We build soldering equipment and sell it through dealers to small electronics assemblers.
They ask for a desktop soldering robot with two stations, so that an operator can load one while the other is being soldered.

1. About 200 robots a year.
2. Each station takes fixtures up to 240 mm wide and 8 kg with the work. The iron must reach 600 mm across the two stations and 450 mm fore and aft; long lamp strips may overhang the machine.
3. Work 80 mm high must pass under the raised iron.
4. The iron must come at a joint from any side, leaned over by up to 45°, and changing the lean must not move the soldering point. The spindle must also carry 3 kg of other tooling.
5. At least 500 mm/s sideways and fore and aft, returning to a point within ±0.05 mm.
6. Tip temperature up to 460 °C, with no more than 3 N on the pad.
7. Solder wire of 0.5 to 1.0 mm, from reels with a 20 mm bore, 76 mm across and 63 to 76 mm long. The robot must notice when wire runs out or jams.
8. It cleans its own tip between joints and catches the waste. Air at 0.5 to 0.7 MPa comes by a 6 mm hose.
9. 230 V single phase, 450 W at most.
10. Bench space 1,250 mm wide, 850 mm deep and 1,000 mm high, with everything that moves but without overhanging work. Mass up to 100 kg.
11. An emergency stop cuts all drives and the air. The hot iron must not drop then, nor in a power cut.
12. Users change tips themselves. Dealers must reach the electrics without re-aligning the axes, and exchange the head or wire feeder on site.
13. We have a small machine shop and sheet-metal shop and two fitters. We will not start moulds or casting patterns for this product.

**Design reasoning**

**What moves, and how hard**

I plan for 4 m/s². A table and its guide blocks weigh about 2 kg, so with 8 kg on it the belt must give 10 × 4 = 40 N plus friction. The head, with reel, feeder and iron, comes to about 14 kg by estimate. With 3 kg of tooling it needs 17 × 4 = 68 N. Stiffness and play matter more here than strength.

**Two tables under a fixed bridge**

One wide table would reach the whole area, but nobody could load it during soldering. Two fixed fixtures under a head that moves both ways would put the operator's hands beneath a hot iron, and the bridge would have to travel too. I therefore let each table run fore and aft by itself, while the head moves only sideways, up and down, and round.

The tables stand 356 mm apart. Two 240 mm fixtures leave 116 mm between them, and the tip cleaner's 83 mm lid goes there with 16.5 mm on each side. Table travel is 500 mm. At the front end the table's centre is 250 mm ahead of the tip, clear of the feeder for loading. Head travel is 700 mm.

**Sideways and fore-and-aft drives**

A ball screw of 20 mm lead would have to turn at 1,800 rpm for 600 mm/s, where a stepper has little torque left. A 20-tooth pulley of 3 mm pitch moves 60 mm a turn and needs 600 rpm. A 1.9 N m motor then holds 2π × 1.9 / 0.060 = 199 N, and I count on about 100 N at speed. The same motor, pulley, idler and type of steel-corded belt serve all three axes.

Each table runs on two 15 mm profile rails, 84 mm apart. Its saddle reaches out under the skirts of a fixed cover, so flux and solder fall on the cover and not on the rails.

The head hangs in front of the beam. Taking its whole 167 N at the quill, 197 mm ahead of the web, each rail sees 167 × 197 / 84 = 390 N, shared by two blocks. Guides of this size are rated in kilonewtons.

**A bridge narrower than its travel needs**

A 52 mm carriage with 700 mm of travel, 2 mm of play and a 10 mm buffer at each end needs 776 mm. The columns stand 744 mm apart and are recessed 16 mm each, which saves 32 mm of width. The left column also takes in nearly half of the motor's width. This spacing can't stay, though, because the leaned iron needs the columns further apart.

The beam is a closed box 135 mm high. The columns are the soft part, being only 30 mm thick in the direction of travel. Each takes half of 68 N over 451 mm of free height, and its section has I = 190,000 mm⁴. With both ends held, sway is 34 × 451³ / (12 × 69,000 × 190,000) = 0.02 mm, and it goes when the acceleration ends.

Beam, columns, cross member and table channels are aluminium extrusions. A die is a small tool beside a mould, and it gives webs, flanges and rail pads in one go. Only rail seats, motor seats, pockets and windows are milled. Welded steel would distort and need stress relief before its seats are milled.

**Lifting and turning one shaft**

A turning motor on the lifting slide would add moving mass and a moving lead. Instead the quill is a 16 mm ball spline. Its nut sits in a hub in the head's floor, which a fixed motor turns by a 4:1 belt, while the slide lifts the quill through it.

- **Lift:** slide, quill, iron and tooling weigh about 5.8 kg, or 57 N, and 80 N when accelerating. A 1.2 N m motor on a 20 mm lead holds 2π × 1.2 × 0.9 / 0.020 = 339 N; I expect about 170 N at 320 mm/s. This screw runs backward under load, so the motor has a power-off brake.
- **Turn:** 0.45 × 4 = 1.8 N m holding. A 1 kg iron leaned until its mass is 0.1 m off the axis, sped up at 50 rad/s², needs 0.5 N m.

**An iron that leans about its own tip**

The iron's holder slides in an arc slot of 127 mm radius centred on the tip, and the tip lies on the quill's axis. Lean and turn both leave the soldering point where it is. The slot allows 51°.

A rigid iron would press with the full force of the screw. This one floats 4 mm on a small guide. Iron and slider weigh about 7.5 N and a spring carries 5.8 N, which leaves 1.7 N on the pad. At the top of the float the spring gives 1 N less, so the pad sees 2.7 N.

Tip, heater and thermocouple are one bought cartridge. One set screw frees it, and it slides out downward.

**Wire and waste**

A feeder on the base would push soft wire through a long tube that follows every axis. On the head the tube is about 560 mm long, at the price of carrying the reel. One switch feels the wire itself. A second opens when a jam draws the spring-loaded outlet sleeve out.

A brush wheel would wear the tip's plating and need a motor. I use an air jet, which meets the tip 20 mm below the rim of a removable tray.

**Making 200 a year**

Structural blocks and most plates are milled from 6061 aluminium, the floor plate and front frame are laser-cut from it, most covers are laser-cut and folded steel, and shafts and hubs are turned. The shaped end caps of the front panel are sintered in PA12, since moulds are ruled out. Where dowels are tight in both pieces, such as the head's back and floor, the pieces are reamed together. Guides, screw, spline, motors, drivers, supplies and safety relay are bought.

**Leads, assembly and service**

The head's motor and sensor leads rise inside the left column and cross to the head in a cable chain. The head parts at a 24-way plug, the feeder at an eight-way one, and the iron's lead at the iron.

The fitters build the base first, with each table axis as a bench-built unit on dowels. Left column, beam and right column follow, then the head, its cover, reel and feeder, and last the temperature controller. Deck and side shells are screwed on top of the channels' edges, so rails and belts stay set when they come off. The saddles overhang the deck by 16.5 mm, so it draws out rearward after the rear panel is removed.

**Check against the brief**

- Tooling: met; no moulds or patterns. 200 a year: not shown; machining and fitting hours must be worked out for the shops and two fitters.
- Reach: met, 700 × 500 mm. Fixtures 240 mm wide: met. Lamp strips can overhang fore and aft, with 341 mm under the beam.
- 8 kg on a table: met on the forces above. 3 kg on the spindle: belt and lift are strong enough. Turned 0.1 m off the axis it needs 3 × 0.1² × 50 = 1.5 N m, with 1.0 N m at speed, so software must keep to 30 rad/s². Its side play under that load is to be tested.
- Height under the raised tip: met, 101 mm for work and fixture. With the iron upright, its lead then has only 19 mm to bend in between plug and head. Moving, it needs a radius of about 38 mm, so the plug must be an angled one; its life is to be tested.
- Lean: met, 51°. Approach from any side: missed beside the cleaner and at the outer ends of the reach. Leaned 45° and turned rearward, the iron's plug reaches 160 mm from the spindle's axis and its lead further, while the column's corner is 162 mm away with the head 300 mm off centre and 147 mm away at the end of travel. The columns must stand further apart, on a longer beam and spacers, by an amount to be worked out from the lead's bend; that uses up some of the 170 mm of width still free. The cleaner must draw back on an air cylinder when it isn't in use, into the free room behind it, and the cylinder's stroke, guide and valve are to be worked out; sunk out of the iron's way, it would need a longer lift. The model below still has the closer columns and the fixed cleaner, and it can't be released until both are changed.
- Speed: designed for 600 mm/s; to be tested under load.
- ±0.05 mm: to be tested. The motors run open loop, and 10 N of friction alone shifts a belt axis by about 0.01 mm. At the bottom of the stroke the quill's supports are about 45 mm apart and the tip hangs 392 mm below the lower one, so play at the top shows nearly nine times at the tip. Ordinary 6901 bearings can have 0.018 mm, or ±0.08 mm at the tip, so the quill needs a preloaded pair.
- 460 °C: to be tested with the bought cartridge. Tip force: 2.7 N by estimate, to be tested.
- Wire, reels and wire alarms: provided for 1.0 mm wire. For 0.5 mm, run-out lever and jam spring must be worked out, and feeding is to be tested. So is the braking of 63 mm reels, on which the drag spring is compressed by 2 mm instead of 15 mm and gives about 0.7 N instead of 5 N. They need a 13 mm ring under the felt, not in the model yet.
- Cleaning: to be tested at 0.5 MPa.
- 450 W: to be tested. The three supplies are rated 600 W together, so the limit relies on the motors not drawing their full share. The board must hold them to the 200 W that heater and logic leave, losses included.
- Space: depth and height met; width to be checked again with the columns further apart. As modelled, width is about 1,080 mm with the head at either end and the iron leaned out, plus the bend of its lead. Depth is about 740 mm over stop button and air fitting, height 875 mm.
- Mass: met, about 85 kg by estimate.
- Stop: met for drives and air. The iron needs 57 × 0.020 / (2π) = 0.18 N m of brake; the maker must state its torque and closing time. If the motors lost power at once, head and tables would coast, and a hot iron must not run on into someone's hand. The stop relay therefore cuts the air and drops the lift's brake at once, but cuts the motors 0.5 s later, and its signal contact has the controller board brake them meanwhile: from 600 mm/s at 4 m/s² that takes 0.15 s and 45 mm. The iron, turning at up to two turns a second, takes 0.25 s at 50 rad/s². Should the board fail to brake them, head and tables run on for the 0.5 s, up to 300 mm, and then coast. In a power cut they coast from the start, at worst on to their buffers. That hazard stays open until a guard is worked out; the model has none.
- Tip change: met, 98 mm down with 147 mm free, the table forward.
- Service: met, but some screws of drivers and supplies lie under the table channels and need a short key, and pieces reamed together must be replaced as a set.

Other points remain open. A lost step goes unnoticed until the next homing, so the board must home between jobs. The turning axis has no hard stop and relies on a stored turn count; it needs a switch that tells its two turns apart. Bearing shields are its only seals. Near the cleaner, the columns and tall fixtures, software must limit lift and turn.

design.py (build123d, millimetres) builds the pieces and their assembly, and ends with product, the parts list, where each made piece names the folder of its shop programs. Part 1 of 6:

FILE: design.py
"""Twin-station benchtop soldering robot: a fixed bridge with X, Z and R over two Y tables."""

import math
import re

from build123d import *


UP, DOWN, LEFT, RIGHT, FRONT, BACK = (0, 0, 1), (0, 0, -1), (-1, 0, 0), (1, 0, 0), (0, -1, 0), (0, 1, 0)
BOTH = (-1, 1)
CUT = Mode.SUBTRACT


def sin(degrees):
    return math.sin(math.radians(degrees))


def cos(degrees):
    return math.cos(math.radians(degrees))


def ring(radius, count, start=0):
    """Points at even steps on a circle."""
    return [(radius * cos(start + 360 * k / count), radius * sin(start + 360 * k / count)) for k in range(count)]


def about(middle, size):
    return middle - size / 2, middle + size / 2


def facing(point, way):
    """The place at a point whose z axis points that way."""
    return Location(Plane(point, z_dir=way))


# ---------------------------------------------------------------- axes
X_TRAVEL, Y_TRAVEL, Z_TRAVEL, R_TURN, FLOAT = 700, 500, 100, 360, 4
X_POSE, Y1_POSE, Y2_POSE, Z_POSE, R_POSE = 30, -210, 0, 67, -25
QUILL_Y = 385  # the tip's line, over the middle of the tables' stroke
STATION_X = 178

# ---------------------------------------------------------------- base
SHEET, BEND_R, LEAD_IN = 1.5, 1.5, 0.5
BASE_HALF, DECK, SHOULDER_R = 310, 148, 30
FRAME_Y, BASE_BACK, REAR_T = (45, 55), 715, 2
FLOOR_Z, FLOOR_HALF = (12, 20), BASE_HALF - SHEET
FLOOR_Y = (FRAME_Y[1], BASE_BACK - REAR_T)
FOOT_D = 40
FEET = [(s * 290, y, FLOOR_Z[0]) for s in BOTH for y in (FRAME_Y[1] + FOOT_D / 2 + 1, 690)]  # the front pair stands clear of the frame's lower edge
NOSE_Y, FASCIA_TOP, SLOPE_TOP_Y, CREASE_Z, STEP_Z, CHIN_Z = -10, 146, 34, 90, 46, 10
FASCIA_HALF, CAP_HALF, CAP_R, LEDGE, GASKET_T, GASKET_GAP = 278, 302, 24, 14, 2.5, 2
FASCIA_BACK = FRAME_Y[0] - GASKET_GAP
SLOPE = math.degrees(math.atan2(FASCIA_TOP - CREASE_Z, SLOPE_TOP_Y - NOSE_Y))
PANEL = Pos(0, NOSE_Y, CREASE_Z) * Rot(SLOPE, 0, 0) * Pos(0, 36, 0)  # the row of controls
STRIP = Pos(0, 0, 26) * Rot(90, 0, 0)  # the row of sockets
START_X, SELECTOR_X, TEACH_X, STOP_X = (-64, 185), 93, 140, 246
DSUB_X, USB_X, ROCKER_X = (-250, 137), -197, 245
START_CUT, SELECTOR_CUT, TEACH_CUT, ROCKER_CUT, DSUB_CUT, USB_CUT = (18, 24), (20, 27), (15, 19), (22, 15), (19.5, 11), (17, 9)
STOP_HOLE = 22.3  # IEC 60947-5-1, 22 mm operators
REAR = Pos(0, BASE_BACK, 66) * Rot(-90, 0, 180)  # the rear panel
FAN_X, FAN_SIZE, FAN_PITCH, INLET_X, INLET_CUT, AIR_X = (-75, 75), 60, 50, 127, (28, 32), 0  # inlet: IEC 60320 C14
FAN_T, FAN_HOLE = 25, 4.3  # a 60 x 25 fan has plain holes, and is bolted through

# ---------------------------------------------------------------- electrics on the floor plate
BOARD, BOARD_SIZE, BOARD_T, BOARD_LIFT = Pos(0, 220, 0) * Rot(0, 0, 90), (190, 120), 1.6, 8
BOARD_HOLES = [(x, s * 54) for x in (-89, 0, 89) for s in BOTH]
BOARD_Z = FLOOR_Z[1] + BOARD_LIFT
SOCKETS = {  # the board's keyed headers: x, y, pins
    "24 V": (-76, -50, 2), "pendant": (-61, -50, 4), "usb": (-45, -50, 4), "start 1": (-29, -50, 4), "teach": (-13, -50, 2), "selector": (21, -50, 9),
    "serial": (46, -50, 4), "start 2": (64, -50, 4), "home y1": (-84, 20, 3), "home y2": (82, -36, 3), **{f"driver {k + 1}": (82, 12 * k - 22, 4) for k in range(6)},
    "fan 1": (-78, 50, 2), "hand feed": (-68, 50, 2), "wire fault": (-58, 50, 2), "home z": (-46, 50, 3), "home r": (-34, 50, 3), "brake": (-23, 50, 2), "valve": (-13, 50, 2),
    "fan 2": (12, 50, 2), "relay": (26, 50, 5), "home x": (44, 50, 3), "heater link": (62, 50, 4)}
MOTOR_SUPPLY_AT, MOTOR_SUPPLY = (-235, 385), (115, 215, 30)
LOGIC_SUPPLY_AT, LOGIC_SUPPLY = (-235, 175), (82, 99, 30)
DRIVERS_AT, DRIVER = [(235, 130 + 66 * k) for k in range(6)], (102, 34, 75)
RELAY_AT, RELAY = (60, 400), (28, 60, 62)
TERMINALS_AT, TERMINALS = (-70, 400), (22, 90, 18)
VALVE_AT, VALVE = (0, 470), (18, 56, 30)
DUCT_X, DUCT_Y, DUCT = (-140, 140), 300, (30, 380, 30)
EAR, EAR_T = 10, 2
EARTH_AT, FRONT_EARTH_AT, LUG_T, WASHER_T, SPRING_WASHER_T = (-108, 668, FLOOR_Z[1]), (180, 75, FLOOR_Z[1]), 1, 0.5, 0.9
GROMMET_HOLE, CASE_HOLE, LEAD_SLOT = 12, 20, 6

# ---------------------------------------------------------------- guides and belt drives
RAIL_W, RAIL_H, RAIL_PITCH, RAIL_SEAT, RAIL_X = 15, 12.5, 60, 7, 42  # EG15 profile rail
PAD_HALF, SHOULDER_H, RAIL_PLAY = 10, 2, 0.5  # one rail of a pair lies against its shoulder; the other is set parallel by the carriage
BLOCK_W, BLOCK_H, BLOCK_HOLES, LONG_BLOCK, SHORT_BLOCK = 34, 24, 26, 57, 40
BIG_MOTOR = dict(side=56.4, pitch=47.14, pilot=38.1, shaft=8, out=21, hole=5.1, deep=5, flats=[0])  # NEMA 23: plain holes through a flange
AXIS_MOTOR = dict(BIG_MOTOR, out=24, flats=[-45, 45], hub=(18, 7), screw=(4, 5))  # with its pulley's hub and set screws
SMALL_MOTOR = dict(side=42, pitch=31, pilot=22, shaft=5, out=24, hole=3, deep=5, flats=[0], hub=(13, 6), screw=(3, 4))  # NEMA 17: tapped holes
AXIS_MOTOR_L, Z_MOTOR_L, R_MOTOR_L, FEED_MOTOR_L = 76, 88, 48, 40
PULLEY_TEETH, BELT_PITCH, BELT_W, BELT_T, BELT_UP = 20, 3, 9, 1.2, 11.5  # HTD 3M; its middle above the bed
PULLEY_R = PULLEY_TEETH * BELT_PITCH / math.pi / 2 - 0.38
FLANGE_D, PULLEY_W = 22, 11
SLIDE_T, SLIDE_Y, SLIDE_HALF, JACK_Y = 5, (-10, 52), 10, (55, 65)
CLAMP_L, JAW_X, JAW_SCREW_UP, BELT_NIP = 18, 5, 8.5, 0.3
BUFFER_D, BUFFER_H = 8, 5
SENSOR, SENSOR_LIFT = (11, 28, 12), 6  # the Y and R switches stand on spacers, level with their targets
Y_SENSOR_AT, X_SENSOR_AT = Pos(-18.5, 30, SENSOR_LIFT), Pos(-18.5, 24, 0)  # a block covers it up to the end of the travel

# ---------------------------------------------------------------- Y axes, about the station's middle
MEMBER_Y, MEMBER_Z, MEMBER_WALL, MEMBER_CORNER = (530, 640), (FLOOR_Z[1], 116), 6, 24
BED_Z, SEAT_Z, CHANNEL_HALF, CHANNEL_WALL = 121, 126, 70, 8
Y_RAIL_L, Y_IDLER, Y_MOTOR = 580, 100, 680
COVER_HALF, COVER_TOP, SKIRT_Z, END_T = 88, 180, 159, 20
COVER_Y = (FRAME_Y[1], BASE_BACK)
PANEL_EDGE, WING_HALF, WING_T = COVER_HALF + 0.5, 101, 6  # deck and shells lie on the channel's wings
SADDLE_Z, SADDLE_HALF, SADDLE_L = (SEAT_Z + BLOCK_H, 157), 105, 96
CHEEK_T, CHEEK_H, POST_D, POST_H, POST_Y = 14, 26, 14, 33, 35
CHEEK_X = SADDLE_HALF - CHEEK_T / 2
TABLE = (220, 145, 10)
TABLE_Z = SADDLE_Z[1] + CHEEK_H + POST_H
Y_REACH = SADDLE_Z[0] - BED_Z - BELT_UP

# ---------------------------------------------------------------- bridge, about the middle of the beam's web
BRIDGE_AT = (0, 582, 634.5)
SPAN_HALF, COLUMN_T, COLUMN_WALL, COLUMN_END, COLUMN_Z, CAP_T = 372, 30, 4, 24, (18, 706), 2
COLUMN_MID = sum(MEMBER_Y) / 2
COLUMN_HALF = (MEMBER_Y[1] - MEMBER_Y[0]) / 2
GROOVE_Y, GROOVE = 27, (3, 1.2)
BEAM_Y, BEAM_HALF, FLANGE_T, WEB_T = (-49, 58), 67.5, 7.5, 6
SHIELD_HALF, SHIELD_T, LUG = 46.5, 3, (22, 8, 84)
X_MOTOR, X_IDLER, X_PLATE_T, X_RAIL_L, X_BLOCKS = -369, 384, 4, 788, (-21, 21)
CARRIAGE_HALF, CARRIAGE_Y, TONGUE_HALF, TONGUE_Z, TONGUE_T, MOUNT_Y = 26, (-36, -BLOCK_H), 15, 53.5, 9, (-80, -70)
RECESS, RECESS_Y, RECESS_H = 16, (-38, 0.5), 121  # rails and carriage run on into the columns
X_BUFFER_D, X_BUFFER_H = 10, 10  # 2 mm beyond the travel; a pair takes the head's 2.5 J in 4 mm, and has room for 5
X_REACH, X_CLAMP = BLOCK_H - BELT_UP, (X_MOTOR + X_IDLER) / 2
CHAIN_Y, CHAIN_W, CHAIN_H, CHAIN_R, CHAIN_PITCH, CHAIN_WALL = 30, 37, 18, 63.5, 25, 3
CHAIN_START, CHAIN_BEND, CHAIN_END, CHAIN_GRIP = -310, 180, 4, 10  # at the right end of the travel the bend starts 6 beyond the shelf

# ---------------------------------------------------------------- head, about the quill at the cover's lower edge
HEAD_AT = (X_POSE, QUILL_Y, 564)
HEAD_HALF, HEAD_FRONT, HEAD_H, HEAD_CHAMFER, HEAD_R = 70, -35, 311, 13, 5
INSIDE_HALF = HEAD_HALF - SHEET
BACK_Y, HUMP_Y, HUMP_Z = (105, 117), 143, 164
BAR_X, BAR_Y, BAR_Z = (-203, 67), (93, BACK_Y[0]), (-17, -1)
HEAD_FLOOR_Z, WELL_Z, RETAINER_T, BEARING_NIP = (2, 22), 17, 2, 0.3  # a pair of bearings stands proud of its seat by more than its widths stray
Z_RAIL_X, Z_RAIL_L, Z_RAIL_MID = -30, 185, 116.5
Z_SLIDE_X, Z_SLIDE_Y, Z_SLIDE_Z, Z_BLOCKS = (-50, -10), (69, BACK_Y[0] - BLOCK_H), (24, 106), (44.5, 85.5)
ARM_Z, NUT_PLATE_Z = (90, Z_SLIDE_Z[1]), (28, 40)
SCREW_AT, SCREW_D, SCREW_LEAD, SCREW_Z = (28, 76), 12, 20, (6, 198)
SUPPORT_Z, COUPLING_Z, Z_PLATE_Z = (158, 178), (186, 211), (213, 221)
HUB_BEARING, QUILL_BEARING, SCREW_BEARING, SMALL_BEARING, ROLLER = (25, 37, 7), (12, 24, 6), (8, 22, 7), (5, 11, 5), (5, 16, 5)
SMALL_SEAT = SMALL_BEARING[1] + 0.03  # room for retaining compound
HUB_PCD, QUILL_PCD, SCREW_PCD = 46, 36, 30
HOUSING_D, HOUSING_FLANGE, HOUSING_SEAT, ALIGN = 28, 43, 103, 0.5  # the quill's bearings and the ball nut find their line within ALIGN, and are then screwed down
HUB_NUT, HUB_SPACER_T, BALL_NUT_D = (38, 7), 2.5, 24  # ISO 2982 KM5
QUILL_D, SPLINE_NUT_D, SPLINE_PCD, HUB_TOP, R_WHEEL_W, SPLINE_FLANGE = 16, 31, 40, 62, 11, 7  # SLF016 ball spline
R_TEETH, R_PITCH, R_BELT_W = (20, 80), 2, 6  # GT2
R_RADII = [teeth * R_PITCH / math.pi / 2 - 0.25 for teeth in R_TEETH]
R_MOTOR_AT, R_PLATE_Z, R_POSTS = (46, 26), (76, 80), [(44, -10), (44, 53)]
R_BELT_Z = HUB_TOP + R_WHEEL_W / 2
SPOOL_AT, SPOOL_D, SPOOL_L, SPOOL_BORE, SPINDLE_D, SPINDLE_NECK, SPINDLE_SEAT = (40, 252), 76, 76, 20, 16, 42.5, 48
DRAG_D, DRAG_T, DRAG_CUP_D, DRAG_STEM_D, DRAG_STEM_END, DRAG_PLAY = 30, 2, 16, 8, 5, 0.5  # about the reel's outer face; the cup follows reels down to 63 long
DRAG_SPRING_D, DRAG_WIRE, DRAG_SPRING_L, DRAG_FREE = 10, 0.7, 16, 31  # 5 N
SHELF_X, SHELF_Z, SHELF_T = (-56, CHAIN_END - X_POSE + CHAIN_GRIP), BRIDGE_AT[2] + BEAM_HALF + 2 * CHAIN_R - HEAD_AT[2], 3
HEAD_PLUG_AT, HEAD_PLUG, HEAD_PLUG_Y, HEAD_PLUG_EARS = (-38, SHELF_Z + 12), (34, 18), (103, 127), 48
CLIP_Z, LEAD_D, IRON_HOLE, FEEDER_HOLE = (18, 226), 5, (131, SHELF_Z + 12), (92, 98)

# ---------------------------------------------------------------- feeder, about its lid's lower edge; y runs up the wire
FEEDER_AT, FEEDER_TILT = (-122, -91, 98), 40
FEEDER_HALF, FEEDER_L, LID_T, BODY_Z, BASE_Z, TRAY_Z, FEED_WALL = 40, 124, 2, -50, -74, -25, 5
WIRE_Z, NIP_Y, WIRE_D, FEED_WHEEL_D, OUTLET_Y = -12, 77, 1, 18, 21
GUIDE_D, GUIDE_BORE, GUIDE_L, FUNNEL_Y, FUNNEL_D, FUNNEL_L, FUNNEL_MOUTH = 3, 1.6, 54, 69, 4.8, 6, 4
INLET_D, INLET_Z, INLET_HEAD_D, BELL = 5, (-18, 5), 12, ((120, 10), (90, 6.4), (60, 3.6))  # the bell mouth's cones: angle and diameter
MODULE, FEED_TEETH, GEAR_W, BACKLASH = 0.8, (20, 30), 5, 0.08
WHEEL_X = (FEED_WHEEL_D + WIRE_D) / 2
PINION_Y = NIP_Y - MODULE * sum(FEED_TEETH) / 2
ROLLER_X = -(ROLLER[1] + WIRE_D) / 2
PRESSER_X, PRESSER_Z, PRESSER_W, PRESSER_STROKE, BRACKET_T = (-27, -4.5), (TRAY_Z - 1, -16.1), 23, 0.8, 5
SHOULDER_D, SHOULDER_L, PAD_T = 4, 10, 2
NIP_SPRING_D, NIP_WIRE, NIP_SPRING_L, NIP_FREE = 6.5, 1, 12, 15.5  # 31 N as set; the knob takes it from 0, for threading, to 53 N
TRAY_Y, SWITCH_Z, SWITCH_REACH, SWITCH_PRESS, FEED_KEY = (37, 112), TRAY_Z + 10, 4.9, 0.8, (12, 20, 5)
RUN_OUT_Y, WIRE_PIN_X, WIRE_PIN_Y = 99, -2, (90.5, 95.5)  # two pins back the wire, and the switch's lever falls between them when it ends
OUTLET_L, STEM_D, STEM_THREAD, JAM_STROKE = 14, 6, (-30, -24), 2.5  # the outlet sleeve slides out when the wire jams
CUP_D, CUP_FLATS, CUP_FLATS_L = 11, 9, 5  # a spanner holds the cup while the sleeve is screwed in
JAM_SPRING_D, JAM_WIRE, JAM_SPRING_L, JAM_FREE = 8, 0.7, 8, 11  # 6 N at rest

# ---------------------------------------------------------------- iron, about its tip
TIP_DROP = 270
CLAMP_Z, CLAMP_HALF, CLAMP_Y = (194, 223), 11, (-18.5, 55)
GUIDE_BASE_Y, GUIDE_BASE_Z, GUIDE_HALF, GUIDE_COVER_Z = (CLAMP_Y[1], 63), 151, 15, (157, 204)
SLIDER_Y, SLIDER_Z, SLIDER_HALF = (34.5, 42), (140, CLAMP_Z[0] - FLOAT), 14
MINI_RAIL, MINI_RAIL_Z, MINI_PITCH, MINI_BLOCK, MINI_BLOCK_HOLES, MINI_BLOCK_Z = (12, 8), (141, 193), 25, (27, 45.4, 13), 20, 165  # MGN12H
FLOAT_SCREW_X, STOP_Z, STOP_WASHER_T, SPRING_Z, SPRING_SEAT_T = 5.5, 211, 2, 197, 0.5
SPRING_D, SPRING_WIRE, SPRING_L, SPRING_FREE = 6.5, 0.6, 20, 43  # it carries 5.8 N of the iron's weight, and leaves 1.7 to 2.7 N on the tip
ARC_Y, ARC_R, ARC_W, ARC_ANGLES, HOLDER_ANGLE, FLAT_WASHER_T = (26.5, SLIDER_Y[0]), 127, 24, (-58, 8), 7, 0.8
ARC_TAB_Z = 145.5
IRON_D, IRON_Z, BARREL_D, BARREL_Z, TIP_D = 32, (89, 146), 18, (22, 104), 7
NOSE_D, NOSE_Z, TIP_TOP, HEATER_TOP = 12, (20, 34), 40, 118  # tip and heater are one cartridge, which plugs in from below
TIP_SOCKET_D, TIP_SOCKET_Z = 13.9, (105, 123)
IRON_HEAD_Z, IRON_HEAD_R, PLUG_Y, IRON_CAP_T = (IRON_Z[1], 171), 18, -28, 6
HOLDER_Z, NEEDLE_RING_Z, ROD_Y, ROD_D, ROD_Z = (117, 136), (96, 107), -37, 8, (54, 144)
NEEDLE_TILT, NEEDLE_REACH, SWIVEL_Z, NEEDLE_TUBE = 53, 98, 76, (34, 108)
SWIVELS = [(ROD_Y, SWIVEL_Z), (-NEEDLE_REACH * sin(NEEDLE_TILT), NEEDLE_REACH * cos(NEEDLE_TILT))]
SWIVEL_X, LINK_T, NEEDLE_END = (-13, 10), 3, 6  # the cartridge slides out past the needle's end

# ---------------------------------------------------------------- tip cleaner, about the middle of its floor
STAND_POST_H, STAND_T, STAND, STAND_POSTS = 55, 3, (106, 210), [(sx * 44, sy * 95) for sx in BOTH for sy in BOTH]
CLEANER_AT = (0, 438, DECK + STAND_POST_H + STAND_T)
BOX, BOX_LID_Y, BOX_LID_LIP, BAFFLE_PITCH = (80, 144, 75), (-26, 72), 13, 80
DROSS_TRAY, DROSS_Y, TRAY_T, TRAY_BACK, TRAY_LIP = (75, 35, BOX[2] - SHEET), -52.5, 1, 20, 6
LID_TOP = BOX[2] + BEND_R + SHEET
NOZZLE_POST_AT, NOZZLE_POST_D, NOZZLE_GAP, NOZZLE_UP, NOZZLE_YAW, NOZZLE_TILT, NOZZLE_D, HOSE_Y = (17, -6), 8, 16, 26, 20, 42, 5, 84
JET_RUN = (CLEANER_AT[1] + NOZZLE_POST_AT[1] - NOZZLE_GAP * sin(NOZZLE_YAW) - QUILL_Y) / cos(NOZZLE_YAW)
CLEANING_X = NOZZLE_POST_AT[0] + NOZZLE_GAP * cos(NOZZLE_YAW) - JET_RUN * sin(NOZZLE_YAW)  # where the jet meets the tip, 20 under the tray's rim
CLEANING_Z = CLEANER_AT[2] + LID_TOP + NOZZLE_UP - JET_RUN * cos(NOZZLE_TILT) / sin(NOZZLE_TILT)

# ---------------------------------------------------------------- temperature controller, about the middle of its face
CASE, CASE_BAR, FACE_T, CASE_BRACKET = (103, 150, 290), 10, 2, (12, 100, 96)
CASE_AT = (SPAN_HALF + COLUMN_T + CASE_BRACKET[0] + CASE[0] / 2, 522, 469)
BRACKET_Z, SCREEN, SCREEN_Z, CASE_ROCKER = 41, (64, 113), 61, (26, -123)
CASE_BARS = [(sx * (CASE[0] / 2 - SHEET - CASE_BAR / 2), sz * (CASE[2] / 2 - SHEET - CASE_BAR / 2 - BEND_R)) for sx in BOTH for sz in BOTH]
HEATER_SUPPLY, HEATER_SUPPLY_HOLES = (30, 115, 215), (50, 150)

# ---------------------------------------------------------------- where the sub-assemblies stand
STATIONS = [Pos(s * STATION_X, 0, 0) for s in BOTH]
BRIDGE, HEAD, CLEANER, CONTROLLER = Pos(BRIDGE_AT), Pos(HEAD_AT), Pos(CLEANER_AT), Pos(CASE_AT)
ON_WEB = Location(Plane((0, 0, 0), x_dir=UP, z_dir=FRONT))  # a belt drive laid on the beam's web
Y_IDLER_AT, Y_MOTOR_AT = Pos(0, Y_IDLER, BED_Z), Pos(0, Y_MOTOR, MEMBER_Z[1])
X_IDLER_AT, X_MOTOR_AT = Pos(X_IDLER, 0, 0) * ON_WEB, Pos(X_MOTOR, 0, 0) * ON_WEB
Y_CLAMP_AT, X_CLAMP_AT = Pos(0, 0, BED_Z + BELT_UP), Pos(X_CLAMP, -BELT_UP, 0) * ON_WEB
Z_MOTOR_AT = Pos(*SCREW_AT, Z_PLATE_Z[1]) * Rot(180, 0, 0)
R_MOTOR_PLACE = Pos(*R_MOTOR_AT, R_PLATE_Z[1]) * Rot(180, 0, 0)
Z_RAIL_AT = Pos(Z_RAIL_X, BACK_Y[0], Z_RAIL_MID) * Rot(90, 0, 0)
Z_SENSOR_AT, R_SENSOR_AT = Pos(-53.5, BACK_Y[0], 189) * Rot(90, 0, 0), Pos(-36.5, 0, HEAD_FLOOR_Z[1] + SENSOR_LIFT)
FEEDER = Pos(FEEDER_AT) * Rot(90 - FEEDER_TILT, 0, 0)
FEED_MOTOR_AT = Pos(WHEEL_X, PINION_Y, TRAY_Z - FEED_WALL)
OUTLET, INLET = facing((0, OUTLET_Y, WIRE_Z), FRONT), facing((0, FEEDER_L, WIRE_Z), BACK)
NIP_SPRING_AT = facing((-12.5, NIP_Y, -21), LEFT)
WIRE_SWITCHES = [Pos(SWITCH_REACH, RUN_OUT_Y, SWITCH_Z) * Rot(0, 0, 180),  # held in by the wire
                 Pos(-10, OUTLET_Y - STEM_THREAD[0] + SWITCH_REACH, SWITCH_Z) * Rot(0, 0, -90)]  # held in by the outlet sleeve's cup
FEED_KEY_AT = Pos(26, 8, -18) * Rot(90, 0, 0)
SPINDLE = Pos(-INSIDE_HALF, *SPOOL_AT) * Rot(0, -90, 0)
REEL_END = SPINDLE * Pos(0, 0, SPINDLE_NECK + SPOOL_L)
TOOL = HEAD * Pos(0, 0, -TIP_DROP) * Rot(0, 0, R_POSE)
NEEDLE = Rot(NEEDLE_TILT, 0, 0)
SPRING_AT = facing((FLOAT_SCREW_X, sum(SLIDER_Y) / 2, SPRING_Z + SPRING_L), DOWN)
NOZZLE_CLAMP_AT = Pos(*NOZZLE_POST_AT, LID_TOP + NOZZLE_UP) * Rot(0, 0, -NOZZLE_YAW)
NOZZLE = NOZZLE_CLAMP_AT * Pos(NOZZLE_GAP, 0, 0) * Rot(-NOZZLE_TILT, 0, 0)
BAFFLES = [Pos(0, y, 0) for y in (0, BAFFLE_PITCH)]
HOSE_HOLE, STAND_HOLE = Pos(0, CLEANER_AT[1] + HOSE_Y, DECK), Pos(0, HOSE_Y, 0)
LEAD_HOLES = [facing((HEAD_HALF, *IRON_HOLE), RIGHT), facing((-HEAD_HALF, *FEEDER_HOLE), LEFT)]
FEEDER_PLUG_AT, FEEDER_PLUG_D, IRON_PLUG_D = facing((0, 92, BASE_Z), DOWN), 16, 12  # GX16 and GX12
COLUMNS = [Pos(s * (SPAN_HALF + COLUMN_T / 2), COLUMN_MID, 0) for s in BOTH]
SPACERS = [Pos(-SPAN_HALF, 0, 0), Pos(BASE_HALF, 0, 0)]

# ---------------------------------------------------------------- screws; those on what moves, and all set screws, go in with threadlocker
PITCH = {2: 0.4, 2.9: 1.1, 3: 0.5, 4: 0.7, 4.2: 1.4, 5: 0.8, 6: 1, 8: 1.25}
CLEARANCE = {2: 2.4, 2.9: 3.4, 3: 3.4, 4: 4.5, 4.2: 4.8, 5: 5.5, 6: 6.6, 8: 9}
CAP_HEAD = {2: 3.8, 3: 5.5, 4: 7, 5: 8.5, 6: 10, 8: 13}
COUNTERBORE = {3: 6.5, 4: 8, 5: 10, 6: 11, 8: 15}
CLINCH_HOLE = 4.2  # for M3 self-clinching nuts
SOCKET = {2: 1.5, 2.9: 2, 3: 2.5, 4: 3, 4.2: 3, 5: 4, 6: 5, 8: 6}
TOOTHED = {3: (6, 3.2, 0.4), 4: (8, 4.3, WASHER_T), 5: (10, 5.3, 0.6), 6: (11, 6.4, 0.7), 8: (14, 8.2, 0.8)}  # DIN 6798 A: outside, bore, thickness


class Screws:
    """Screws of one size: the way their heads face and the points they bear on."""

    def __init__(self, size, way=UP, seats=(), places=None):
        self.size, self.kind = size, size.split()[0]
        self.d, self.length = map(float, re.search(r"([\d.]+)x([\d.]+)$", size).groups())
        self.places = places or [facing(seat, way) for seat in seats]

    def at(self, *frames):
        return Screws(self.size, places=[frame * place for frame in frames for place in self.places])

    def seen_from(self, frame):
        return self.at(frame.inverse())

    def under(self, washer):
        """The places of washers of that thickness under the heads."""
        return [place * Pos(0, 0, -washer) for place in self.places]

    def on_toothed(self):
        """The same screws, raised by toothed washers."""
        return Screws(self.size, places=self.under(-TOOTHED[self.d][2]))

    def behind(self, grip):
        """The places of nuts at the far side of that grip."""
        return [place * Pos(0, 0, -grip) * Rot(180, 0, 0) for place in self.places]


def motor_holes(motor, z):
    return [(sx * motor["pitch"] / 2, sy * motor["pitch"] / 2, z) for sx in BOTH for sy in BOTH]


def rail_screws(count):
    return Screws("ISO4762 M4x16", UP, [(0, RAIL_PITCH * (k - (count - 1) / 2), RAIL_SEAT) for k in range(count)])


def ear_seats(at, size):
    """The two ears of an electric unit lie at the ends of its longer side."""
    dx, dy = (size[0] / 2 + EAR / 2, 0) if size[0] > size[1] else (0, size[1] / 2 + EAR / 2)
    return [(at[0] + s * dx, at[1] + s * dy, FLOOR_Z[1] + EAR_T) for s in BOTH]


def retainer_screws(at, pcd, z, start, length=8):
    return Screws(f"ISO7380 M3x{length}", UP, [(at[0] + x, at[1] + y, z + RETAINER_T) for x, y in ring(pcd / 2, 3, start)])


# Dowels, ISO 2338 m6, and dowel sleeves round two of each column's bolts; each stands half in either piece
DOWEL_D, DOWEL_L, DOWEL_HOLE, DOWEL_SLIP = 4, 16, 3.99, 4.02
PIN_D, PIN_L, PIN_HOLE = 3, 12, 2.99
BUSH_D, BUSH_L, BUSH_HOLE, BUSH_SLIP, DRILL_POINT = 12, 12, 11.98, 12.02, 118
# Base
FRAME_SCREWS = Screws("ISO4762 M4x20", FRONT, [(x, FRAME_Y[0], sum(FLOOR_Z) / 2) for x in (-240, -80, 80, 240)])
MEMBER_SCREWS = Screws("ISO4762 M6x16", DOWN, [(x, COLUMN_MID + s * 22, FLOOR_Z[0]) for x in (-270, -90, 90, 270) for s in BOTH])
PORTS = [(COLUMN_MID + sy * 43, sum(MEMBER_Z) / 2 + sz * 36) for sy in BOTH for sz in BOTH]
COLUMN_BOLTS = Screws("ISO4762 M8x110", places=[facing((s * (SPAN_HALF + 20), y, z), (s, 0, 0)) for s in BOTH for y, z in PORTS])
SPACER_DOWELS = [facing((x, y, z), way) for x, way in ((0, LEFT), (SPAN_HALF - BASE_HALF, RIGHT)) for y, z in PORTS[::3]]
COLUMN_DOWELS = [spacer * place for spacer in SPACERS for place in SPACER_DOWELS]
REAR_SCREWS = Screws("ISO7380 M4x10", BACK, [(x, BASE_BACK, sum(FLOOR_Z) / 2) for x in (-240, -80, 80, 240)])
REAR_TOP_SCREWS = Screws("ISO7380 M4x10", BACK, [(s * RAIL_X, BASE_BACK, BED_Z) for s in BOTH])
UNITS = [(MOTOR_SUPPLY_AT, MOTOR_SUPPLY), (LOGIC_SUPPLY_AT, LOGIC_SUPPLY), (RELAY_AT, RELAY), (TERMINALS_AT, TERMINALS), (VALVE_AT, VALVE)]
UNIT_SCREWS = Screws("ISO4762 M4x8", UP, [seat for at, size in UNITS + [(at, DRIVER) for at in DRIVERS_AT] for seat in ear_seats(at, size)])
DUCT_SCREWS = Screws("ISO7380 M4x8", UP, [(x, DUCT_Y + s * 170, FLOOR_Z[1] + EAR_T) for x in DUCT_X for s in BOTH])
BOARD_SCREWS = Screws("ISO4762 M3x16", UP, [(x, y, BOARD_Z + BOARD_T) for x, y in BOARD_HOLES]).at(BOARD)
EARTH_SCREW = Screws("ISO4762 M4x8", UP, [(x, y, z + LUG_T + WASHER_T) for x, y, z in (EARTH_AT, FRONT_EARTH_AT)])
BOND_SCREW = Screws("ISO7380 M4x10", UP, [(0, 0, 0)])  # a panel's own earth stud
REAR_BOND, CASE_BOND = REAR * Pos(118, -32, 0), Pos(-CASE[0] / 2, 20, -40) * Rot(0, -90, 0)
SIDE_BOND = Pos(CASE[0] / 2, 90, 120) * Rot(0, 90, 0) * Rot(0, 0, -90)
FASCIA_BOND, STRIP_BOND = (Pos(FRONT_EARTH_AT[0], y, z) * Rot(180, 0, 0) for y, z in ((12, STEP_Z), (20, CHIN_Z)))
FAN_SCREWS = Screws("ISO7380 M4x35", UP, [(sx * FAN_PITCH / 2, sy * FAN_PITCH / 2, 0) for sx in BOTH for sy in BOTH])
REAR_FANS, CASE_FAN = [REAR * Pos(x, 0, 0) for x in FAN_X], Pos(-12, CASE[1] + FACE_T, 85) * Rot(-90, 0, 0)
LEDGE_X = FASCIA_HALF - LEDGE / 2
FASCIA_SCREWS = Screws("TAPPING 2.9x9.5", DOWN, [(s * LEDGE_X, y, STEP_Z) for s in BOTH for y in (8, 22)])
STRIP_SCREWS = Screws("TAPPING 2.9x9.5", DOWN, [(s * LEDGE_X, 34, CHIN_Z) for s in BOTH])
CAP_SCREWS = Screws("TAPPING 4.2x25", BACK, [(s * 290, FRAME_Y[1], z) for s in BOTH for z in (34, 112)])
DSUB_SCREWS = Screws("POST M3x6", UP, [(x + s * 12.5, 0, 1) for x in DSUB_X for s in BOTH]).at(STRIP)  # DE-9: 25 apart
USB_SCREWS = Screws("ISO7380 M3x6", UP, [(USB_X + s * 15, 0, 0) for s in BOTH]).at(STRIP)
# Belt drives, about the idler's foot, the motor's face and the belt's middle
IDLER_SCREW = Screws("ISO4762 M5x16", UP, [(0, 0, BELT_UP + SMALL_BEARING[2] + 0.5)])
SLIDE_SCREWS = Screws("ISO4762 M4x10", UP, [(0, y, SLIDE_T) for y in (22, 42)])
JACK_BLOCK_SCREWS = Screws("ISO10642 M3x10", UP, [(s * 7, sum(JACK_Y) / 2, SLIDE_T) for s in BOTH])
JACK_SCREW = Screws("ISO4026 M3x16", BACK, [(0, SLIDE_Y[1] + 16, SLIDE_T / 2)])
SENSOR_SCREWS = Screws("ISO4762 M3x14", UP, [(0, s * 8, SENSOR[2] - 3) for s in BOTH])
RAISED_SENSOR_SCREWS = Screws("ISO4762 M3x20", places=SENSOR_SCREWS.places)
JAW_SCREWS = Screws("ISO7380 M3x12", LEFT, [(JAW_X, s * 5.5, JAW_SCREW_UP) for s in BOTH])
# Y axes
Y_RAILS = [Pos(s * RAIL_X, QUILL_Y, SEAT_Z) for s in BOTH]
Y_RAIL_SCREWS = rail_screws(10).at(*Y_RAILS)
Y_MOTOR_SCREWS = Screws("ISO4762 M4x16", UP, motor_holes(BIG_MOTOR, BED_Z - MEMBER_Z[1])).at(Y_MOTOR_AT)
CHANNEL_SCREWS = Screws("ISO7380 M5x12", UP, [(sx * 22, COLUMN_MID + sy * 22, BED_Z) for sx in BOTH for sy in BOTH])
CHANNEL_DOWELS = [Pos(s * 57, COLUMN_MID + s * 45, MEMBER_Z[1]) for s in BOTH]
CHANNEL_END_SCREWS = Screws("ISO4762 M5x20", FRONT, [(s * RAIL_X, FRAME_Y[0], BED_Z) for s in BOTH])
DECK_SCREWS = Screws("ISO7380 M4x8", UP, [(s * (WING_HALF - 6), y, DECK + WASHER_T) for s in BOTH for y in (68, 702)]).at(*STATIONS)  # beyond the saddles' reach
SHELL_SCREWS = Screws("ISO7380 M4x10", places=[facing((s * BASE_HALF, 660, sum(FLOOR_Z) / 2), (s, 0, 0)) for s in BOTH])
END_BLOCKS = [Pos(0, COVER_Y[0], DECK), Pos(0, COVER_Y[1], DECK) * Rot(0, 0, 180)]
END_BLOCK_H = COVER_TOP - SHEET - DECK
END_SCREWS = Screws("ISO4762 M4x30", UP, [(s * (CHANNEL_HALF - CHANNEL_WALL / 2), 7, 20) for s in BOTH])
COVER_SCREWS = Screws("ISO7380 M4x10", UP, [(s * 59, 15, COVER_TOP - DECK) for s in BOTH])
END_BUFFERS = [facing((s * RAIL_X, END_T, sum(SADDLE_Z) / 2 - DECK), BACK) for s in BOTH]  # the same pair as on X
SADDLE_SCREWS = Screws("ISO4762 M4x12", UP, [(s * RAIL_X + sx * BLOCK_HOLES / 2, sy * BLOCK_HOLES / 2, SADDLE_Z[1]) for s in BOTH for sx in BOTH for sy in BOTH])
Y_POST_SCREWS = Screws("ISO4762 M3x12", UP, [(x, 0, SADDLE_Z[1]) for x in (14, 21)])
CHEEKS = [Pos(s * CHEEK_X, 0, SADDLE_Z[1]) for s in BOTH]
CHEEK_SCREWS = Screws("ISO10642 M4x16", DOWN, [(0, s * 18, SADDLE_Z[0] - SADDLE_Z[1]) for s in BOTH])
TABLE_SCREWS = Screws("ISO10642 M5x55", UP, [(0, s * POST_Y, CHEEK_H + POST_H + TABLE[2]) for s in BOTH])
# Bridge
X_RAILS = [Pos(0, 0, s * RAIL_X) * ON_WEB for s in BOTH]
X_RAIL_SCREWS = rail_screws(13).at(*X_RAILS)
BEAM_BOLTS = Screws("ISO4762 M6x20", places=[facing((s * (SPAN_HALF + COLUMN_WALL), y, sz * 53), (s, 0, 0)) for s in BOTH for y in (14, 46) for sz in BOTH])
BEAM_DOWELS = [facing((s * SPAN_HALF, BEAM_Y[0] + 6, sz * (BEAM_HALF - FLANGE_T / 2)), (s, 0, 0)) for s in BOTH for sz in BOTH]
X_MOTOR_SCREWS = Screws("ISO4762 M4x10", DOWN, motor_holes(BIG_MOTOR, -BIG_MOTOR["deep"] - SPRING_WASHER_T)).at(X_MOTOR_AT)
X_PLATE_SCREWS = Screws("ISO10642 M4x10", FRONT, [(x, -X_PLATE_T, s * 22) for x in (-331, -313) for s in BOTH])
LUGS = [Pos(-SPAN_HALF, BEAM_Y[0] + SHIELD_T + LUG[1] / 2, 0), Pos(SPAN_HALF, BEAM_Y[0] + SHIELD_T + LUG[1] / 2, 0) * Rot(0, 180, 0)]
LUG_SCREWS = Screws("ISO4762 M4x30", LEFT, [(-RECESS - 2, 0, s * 15) for s in BOTH])
SHIELD_SCREWS = Screws("ISO7380 M3x10", FRONT, [(14, -LUG[1] / 2 - SHIELD_T, s * 34) for s in BOTH])
X_BUFFERS = [facing((s * (SPAN_HALF + RECESS), -31.5, sz * 18), (-s, 0, 0)) for s in BOTH for sz in BOTH]
MOTOR_CAP_SCREWS = Screws("ISO7380 M3x8", BACK, [(-327, BEAM_Y[1] + 3, s * 22) for s in BOTH])
COLUMN_CAPS = [Pos(0, 0, COLUMN_Z[1]), Pos(0, 0, COLUMN_Z[0]) * Rot(180, 0, 0)]
COLUMN_CAP_SCREWS = Screws("ISO7380 M3x8", UP, [(0, s * 36, CAP_T) for s in BOTH])
CHAIN_SCREWS = Screws("ISO10642 M3x8", UP, [(CHAIN_START + 6, CHAIN_Y + s * 7, BEAM_HALF + CHAIN_WALL) for s in BOTH])
CARRIAGE_SCREWS = Screws("ISO4762 M4x12", FRONT, [(x, CARRIAGE_Y[1] - 7, s * RAIL_X + sz * BLOCK_HOLES / 2) for x in X_BLOCKS for s in BOTH for sz in BOTH])
X_POST_SCREWS = Screws("ISO4762 M3x12", FRONT, [(X_CLAMP, CARRIAGE_Y[1] - 7, z) for z in (14, 21)])
TONGUE_SCREWS = Screws("ISO4762 M5x50", FRONT, [(sx * 10.5, MOUNT_Y[0] + 5.5, sz * TONGUE_Z) for sx in BOTH for sz in BOTH])
MOUNT_DOWELS = [facing((s * 58, MOUNT_Y[0], 15), FRONT) for s in BOTH]
CARRIAGE = BRIDGE * Pos(X_POSE, 0, 0)
# Head; the Z slide's screws as it stands at the bottom
HEAD_SCREWS = Screws("ISO4762 M5x20", FRONT, [(s * 58, BACK_Y[0], z) for s in BOTH for z in (36, 134)])
BACK_SEAT = BACK_Y[1] - 5.5
FLOOR_SCREWS = Screws("ISO4762 M5x20", BACK, [(x, BACK_SEAT, 9) for x in (-55, -10, 55)])
SUPPORT_SCREWS = Screws("ISO4762 M5x16", BACK, [(SCREW_AT[0] + s * 13, BACK_SEAT, sum(SUPPORT_Z) / 2) for s in BOTH])
Z_PLATE_SCREWS = Screws("ISO4762 M4x20", BACK, [(x, BACK_SEAT, sum(Z_PLATE_Z) / 2) for x in (-42, -12, 62)])
SPOOL_ARM_SCREWS = Screws("ISO4762 M4x20", BACK, [(-INSIDE_HALF + 6, BACK_SEAT, SPOOL_AT[1] + s * 7) for s in BOTH])
FLOOR_DOWELS = [facing((x, BACK_Y[0], 9), BACK) for x in (-32, 22)]
SUPPORT_DOWELS = [facing((SCREW_AT[0], BACK_Y[0], sum(SUPPORT_Z) / 2 + s * 5), BACK) for s in BOTH]
Z_PLATE_DOWELS = [facing((x, BACK_Y[0], sum(Z_PLATE_Z) / 2), BACK) for x in (-27, 40)]  # they keep the motor in line with the screw
ARM_DOWELS = [facing((Z_RAIL_X, Z_SLIDE_Y[0], sum(ARM_Z) / 2 + s * 4), BACK) for s in BOTH]
NUT_PLATE_DOWELS = [facing((Z_RAIL_X + s * 16, Z_SLIDE_Y[0], sum(NUT_PLATE_Z) / 2), FRONT) for s in BOTH]  # they keep the ball nut square to the screw
BAR_SCREWS = Screws("ISO4762 M5x16", FRONT, [(x, BAR_Y[0] + 6, sum(BAR_Z) / 2) for x in (-48, 22)])
Z_RAIL_SCREWS = rail_screws(3).at(Z_RAIL_AT)
Z_SLIDE_SCREWS = Screws("ISO4762 M4x12", FRONT, [(Z_RAIL_X + s * BLOCK_HOLES / 2, Z_SLIDE_Y[1] - 7, z) for s in BOTH for z in Z_BLOCKS])
ARM_SCREWS = Screws("ISO4762 M5x20", BACK, [(Z_RAIL_X + s * 11, Z_SLIDE_Y[1] - 5.5, sum(ARM_Z) / 2) for s in BOTH])
NUT_PLATE_SCREWS = Screws("ISO4762 M4x20", FRONT, [(Z_RAIL_X + s * 9, Z_SLIDE_Y[0] - 10, sum(NUT_PLATE_Z) / 2) for s in BOTH])
BALL_NUT_SCREWS = Screws("ISO4762 M4x16", UP, [(SCREW_AT[0] + sx * 14, SCREW_AT[1] + sy * 8, NUT_PLATE_Z[1] + 8) for sx in BOTH for sy in BOTH])
Z_MOTOR_SCREWS = Screws("ISO4762 M4x12", DOWN, motor_holes(BIG_MOTOR, -BIG_MOTOR["deep"] - SPRING_WASHER_T)).at(Z_MOTOR_AT)
Z_BUFFERS = [Pos(Z_RAIL_X, 75, WELL_Z), facing((Z_RAIL_X, 75, Z_PLATE_Z[0]), DOWN)]
HUB_RETAINER_SCREWS = retainer_screws((0, 0), HUB_PCD, HEAD_FLOOR_Z[1], 90)
QUILL_RETAINER_SCREWS = retainer_screws((0, 0), QUILL_PCD, ARM_Z[1], 90, 12)
SCREW_RETAINER_SCREWS = retainer_screws(SCREW_AT, SCREW_PCD, SUPPORT_Z[1], 90)
SPLINE_SCREWS = Screws("ISO4762 M4x25", UP, [(x, y, HUB_TOP + R_WHEEL_W + SPLINE_FLANGE) for x, y in ring(SPLINE_PCD / 2, 4, 45)])
HOME_DOG = Screws("ISO4762 M6x8", LEFT, [(-24, 0, R_SENSOR_AT.position.Z + SENSOR[2] / 2)])  # its head is the switch's target
R_MOTOR_SCREWS = Screws("ISO7380 M3x8", UP, motor_holes(SMALL_MOTOR, R_PLATE_Z[1] - R_PLATE_Z[0])).at(R_MOTOR_PLACE)
R_POST_SCREWS = Screws("ISO4762 M4x70", UP, [(x, y, R_PLATE_Z[1]) for x, y in R_POSTS])
HEAD_COVER_SCREWS = Screws("ISO7380 M3x8", places=[facing((s * HEAD_HALF, y, 11), (s, 0, 0)) for s in BOTH for y in (14, 62)]
                           + [facing((-HEAD_HALF, sum(BACK_Y) / 2, z), LEFT) for z in (60, 290)])
CLIPS = [Pos(HEAD_HALF, sum(BACK_Y) / 2, z) for z in CLIP_Z]
CLIP_SCREWS = Screws("ISO7380 M3x8", RIGHT, [(1.2, 0, 0)]).at(*CLIPS)
SHELF_SCREWS = Screws("ISO4762 M4x10", BACK, [(x, BACK_Y[1] + SHELF_T, SHELF_Z - 20) for x in about(sum(SHELF_X) / 2, 22)])
HEAD_SOCKET_SCREWS = Screws("ISO7380 M3x8", BACK, [(x, BACK_Y[1] + 2, HEAD_PLUG_AT[1]) for x in about(HEAD_PLUG_AT[0], HEAD_PLUG_EARS)])
HUMP_SCREWS = Screws("ISO7380 M3x8", BACK, [(s * 55, BACK_Y[1] + SHEET, HUMP_Z - 10) for s in BOTH])
CHAIN_END_SCREWS = Screws("ISO10642 M3x6", UP, [(CHAIN_END - X_POSE + 6, BRIDGE_AT[1] + CHAIN_Y - QUILL_Y + s * 7, SHELF_Z + CHAIN_WALL) for s in BOTH])
FOOT_SCREWS = Screws("ISO4762 M4x12", UP, [(FEEDER_AT[0] + s * 25, sum(BAR_Y) / 2, BAR_Z[1] + BRACKET_T) for s in BOTH])
# Feeder
FEEDER_SCREWS = Screws("ISO4762 M5x12", FRONT, [(x, -BRACKET_T, -63) for x in (-27, 0, 27)])
FEEDER_BASE_SCREWS = Screws("ISO4762 M4x25", DOWN, [(s * 13.5, y, BASE_Z + 7) for s in BOTH for y in (14, 114)])
FEEDER_LID_SCREWS = Screws("ISO7380 M3x8", UP, [(s * 33.5, y, 0) for s in BOTH for y in (52, 106)])
FEED_MOTOR_SCREWS = Screws("ISO10642 M3x8", UP, motor_holes(SMALL_MOTOR, FEED_WALL - 1.2)).at(FEED_MOTOR_AT)
WIRE_PINS = [Pos(WIRE_PIN_X, y, SWITCH_Z) for y in WIRE_PIN_Y]
WHEEL_BEARING_Z = TRAY_Z + 3.5
WHEEL_SCREW = Screws("ISO4762 M5x16", UP, [(WHEEL_X, NIP_Y, WHEEL_BEARING_Z + 2 * SMALL_BEARING[2] + 0.5)])
ROLLER_SCREW = Screws("ISO4762 M5x12", UP, [(ROLLER_X, NIP_Y, WIRE_Z + ROLLER[2] / 2)])
PRESSER_SCREWS = Screws("SHOULDER M3x6", UP, [(-20, NIP_Y + s * 7.5, PRESSER_Z[0]) for s in BOTH])
PRESSURE_KNOB = Screws("DIN653 M4x16", UP, [(0, 0, NIP_SPRING_L + PAD_T + 16)]).at(NIP_SPRING_AT)
SWITCH_SCREWS = Screws("ISO4762 M2x10", UP, [(0, s * 3.25, 6) for s in BOTH]).at(*WIRE_SWITCHES)
FEED_KEY_SCREWS = Screws("ISO4762 M2x8", UP, [(0, s * 7.5, FEED_KEY[2]) for s in BOTH]).at(FEED_KEY_AT)
SPOOL_KNOB = Screws("DIN653 M5x12", UP, [(0, 0, DRAG_STEM_END)]).at(REEL_END)  # tight on the stem: the spring alone sets the drag
# Iron
PINCH_SCREWS = Screws("ISO4762 M4x16", RIGHT, [(CLAMP_HALF - 4, -12.5, z) for z in (202, 215)])
GUIDE_BASE_SCREWS = Screws("ISO4762 M4x12", BACK, [(0, GUIDE_BASE_Y[1] - 4, z) for z in (202, 215)])
GUIDE_COVER_SCREWS = Screws("ISO7380 M3x6", places=[facing((s * (GUIDE_HALF + SHEET), sum(GUIDE_BASE_Y) / 2, z), (s, 0, 0)) for s in BOTH for z in (164, 198)])
MINI_RAIL_AT = Pos(0, GUIDE_BASE_Y[0], sum(MINI_RAIL_Z) / 2) * Rot(90, 0, 0)
MINI_RAIL_SCREWS = Screws("ISO4762 M3x10", UP, [(0, y, 3.5) for y in about(0, MINI_PITCH)]).at(MINI_RAIL_AT)
STOP_SCREW = Screws("ISO4762 M4x30", UP, [(-FLOAT_SCREW_X, sum(SLIDER_Y) / 2, STOP_Z + STOP_WASHER_T)])  # the slider hangs on it
FLOAT_SCREW = Screws("ISO4762 M3x35", DOWN, [(0, 0, -SPRING_SEAT_T)]).at(SPRING_AT)  # with a locking patch; it sets the tip's force, an eighth of a newton a turn
SLIDER_SCREWS = Screws("ISO7380 M3x10", FRONT, [(x, SLIDER_Y[0], z) for x in about(0, MINI_BLOCK_HOLES) for z in about(MINI_BLOCK_Z, MINI_BLOCK_HOLES)])
ARC_SCREWS = Screws("ISO7380 M4x14", FRONT, [(s * 4.5, ARC_Y[0], ARC_TAB_Z) for s in BOTH])
ARC_DOWELS = [facing((s * 10.5, ARC_Y[1], ARC_TAB_Z), FRONT) for s in BOTH]

HOLDER_SCREWS = Screws("ISO4762 M4x16", BACK, [(s * ARC_R * sin(HOLDER_ANGLE), ARC_Y[1] + FLAT_WASHER_T, ARC_R * cos(HOLDER_ANGLE)) for s in BOTH])
HOLDER_PINCH = Screws("ISO4762 M4x16", FRONT, [(23, -9, sum(HOLDER_Z) / 2)])
BARREL_SCREW = Screws("ISO4026 M4x6", BACK, [(0, BARREL_D / 2 + 6, 93)])
HEATER_SCREW = Screws("ISO4026 M4x8", LEFT, [(-TIP_SOCKET_D / 2 - 8, 0, 112)])
TIP_SCREW = Screws("ISO4026 M4x12", LEFT, [(-TIP_D / 2 - 12, 0, 93)])  # frees the cartridge
IRON_CAP_SCREWS = Screws("ISO10642 M3x40", UP, [(s * 12, 0, IRON_HEAD_Z[1] + IRON_CAP_T) for s in BOTH])
RING_KNOB = Screws("DIN653 M4x16", RIGHT, [(IRON_D / 2 + 16, 0, sum(NEEDLE_RING_Z) / 2)])
ROD_KNOB = Screws("DIN653 M3x8", FRONT, [(0, ROD_Y - ROD_D / 2 - 8, sum(NEEDLE_RING_Z) / 2)])
SWIVEL_KNOBS = Screws("DIN653 M4x8", RIGHT, [(ROD_D / 2 + 8, y, z) for y, z in SWIVELS])
LINK_SCREWS = Screws("ISO4762 M4x10", LEFT, [(SWIVEL_X[0] - LINK_T, y, z) for y, z in SWIVELS])
# Cleaner
STAND_SCREWS = Screws("ISO7380 M5x12", UP, [(x, y, 0) for x, y in STAND_POSTS])
STAND_FOOT_SCREWS = Screws("ISO4762 M5x10", DOWN, [(x, y, -STAND_T - STAND_POST_H - SHEET) for x, y in STAND_POSTS])
BOX_SCREWS = Screws("ISO7380 M3x5", UP, [(s * 20, 40, SHEET) for s in BOTH])
BOX_STUD, STUD_D, STUD_L = facing((0, DROSS_Y, SHEET), DOWN), 5, 25  # self-clinching, flush under the tray
BOX_LID_SCREWS = Screws("ISO7380 M3x5", places=[facing((s * (BOX[0] / 2 + SHEET), y, BOX[2] - 5), (s, 0, 0)) for s in BOTH for y in (0, 46)])
BAFFLE_SCREWS = Screws("ISO7380 M3x5", places=[facing((s * BOX[0] / 2, -18, z), (s, 0, 0)) for s in BOTH for z in (12, 46)])
NOZZLE_FOOT_SCREWS = Screws("ISO7380 M3x8", UP, [(NOZZLE_POST_AT[0] + s * 10, NOZZLE_POST_AT[1], LID_TOP + 5) for s in BOTH])
NOZZLE_POST_SCREW = Screws("ISO10642 M4x12", DOWN, [(*NOZZLE_POST_AT, LID_TOP)])
NOZZLE_SCREWS = Screws("ISO4762 M4x8", places=[facing((-NOZZLE_POST_D / 2 - 8, 0, 0), LEFT), facing((NOZZLE_GAP + NOZZLE_D / 2 + 8, 0, 0), RIGHT)]).at(NOZZLE_CLAMP_AT)
# Temperature controller
CASE_WALL = -CASE[0] / 2
BRACKET_MID = COLUMN_MID - CASE_AT[1]
BRACKET_SCREWS = Screws("ISO4762 M5x16", RIGHT, [(CASE_WALL - 6, BRACKET_MID + sy * 42, BRACKET_Z + sz * 38) for sy in BOTH for sz in BOTH])
CASE_SCREWS = Screws("ISO7380 M5x10", RIGHT, [(CASE_WALL + SHEET, BRACKET_MID + sy * 25, BRACKET_Z + sz * 25) for sy in BOTH for sz in BOTH])
CASE_BAR_SCREWS, CASE_SIDE_SCREWS = (Screws("ISO7380 M3x8", (s, 0, 0), [(s * CASE[0] / 2, y, z) for x, z in CASE_BARS if s * x > 0 for y in (30, CASE[1] - 30)]) for s in BOTH)
FACE_SCREWS = Screws("ISO7380 M3x8", places=[facing((x, y, z), way) for y, way in ((-FACE_T, FRONT), (CASE[1] + FACE_T, BACK)) for x, z in CASE_BARS])
HEATER_SUPPLY_AT = Pos(CASE[0] / 2 - SHEET, 89, 0)
HEATER_SUPPLY_SCREWS = Screws("ISO7380 M4x5", RIGHT, [(SHEET + WASHER_T, y, z) for y in about(0, HEATER_SUPPLY_HOLES[0]) for z in about(0, HEATER_SUPPLY_HOLES[1])]).at(HEATER_SUPPLY_AT)
CASE_CABLE_HOLE = (CASE_WALL - CASE_BRACKET[0] - COLUMN_WALL - 1, BRACKET_MID, BRACKET_Z + 8)
CASE_GROMMET = facing((CASE_WALL + SHEET, *CASE_CABLE_HOLE[1:]), RIGHT)


# ---------------------------------------------------------------- features
def section(points, axis="z", at=0):
    """A sketch through corners (u, v) or (u, v, radius), square to that axis."""
    with BuildSketch({"x": Plane.YZ.offset(at), "y": Plane.XZ.offset(-at), "z": Plane.XY.offset(at)}[axis]) as sketch:
        Polygon(*[p[:2] for p in points], align=None)
        for u, v, radius in [p for p in points if p[2:] and p[2]]:
            fillet(sketch.vertices().sort_by_distance((u, v, 0))[0], radius)
    return sketch.sketch


def prism(points, axis, span, mode=Mode.ADD):
    extrude(section(points, axis, span[0]), span[1] - span[0], dir={"x": RIGHT, "y": BACK, "z": UP}[axis], mode=mode)


def block(x, y, z, r=0, axis="z", mode=Mode.ADD):
    """A block between three pairs of faces; its edges along the axis have the radius r."""
    (u0, u1), (v0, v1), span = {"x": (y, z, x), "y": (x, z, y), "z": (x, y, z)}[axis]
    prism([(u0, v0, r), (u1, v0, r), (u1, v1, r), (u0, v1, r)], axis, sorted(span), mode)


def pocket(x, y, z, r=0, axis="z"):
    block(x, y, z, r, axis, CUT)
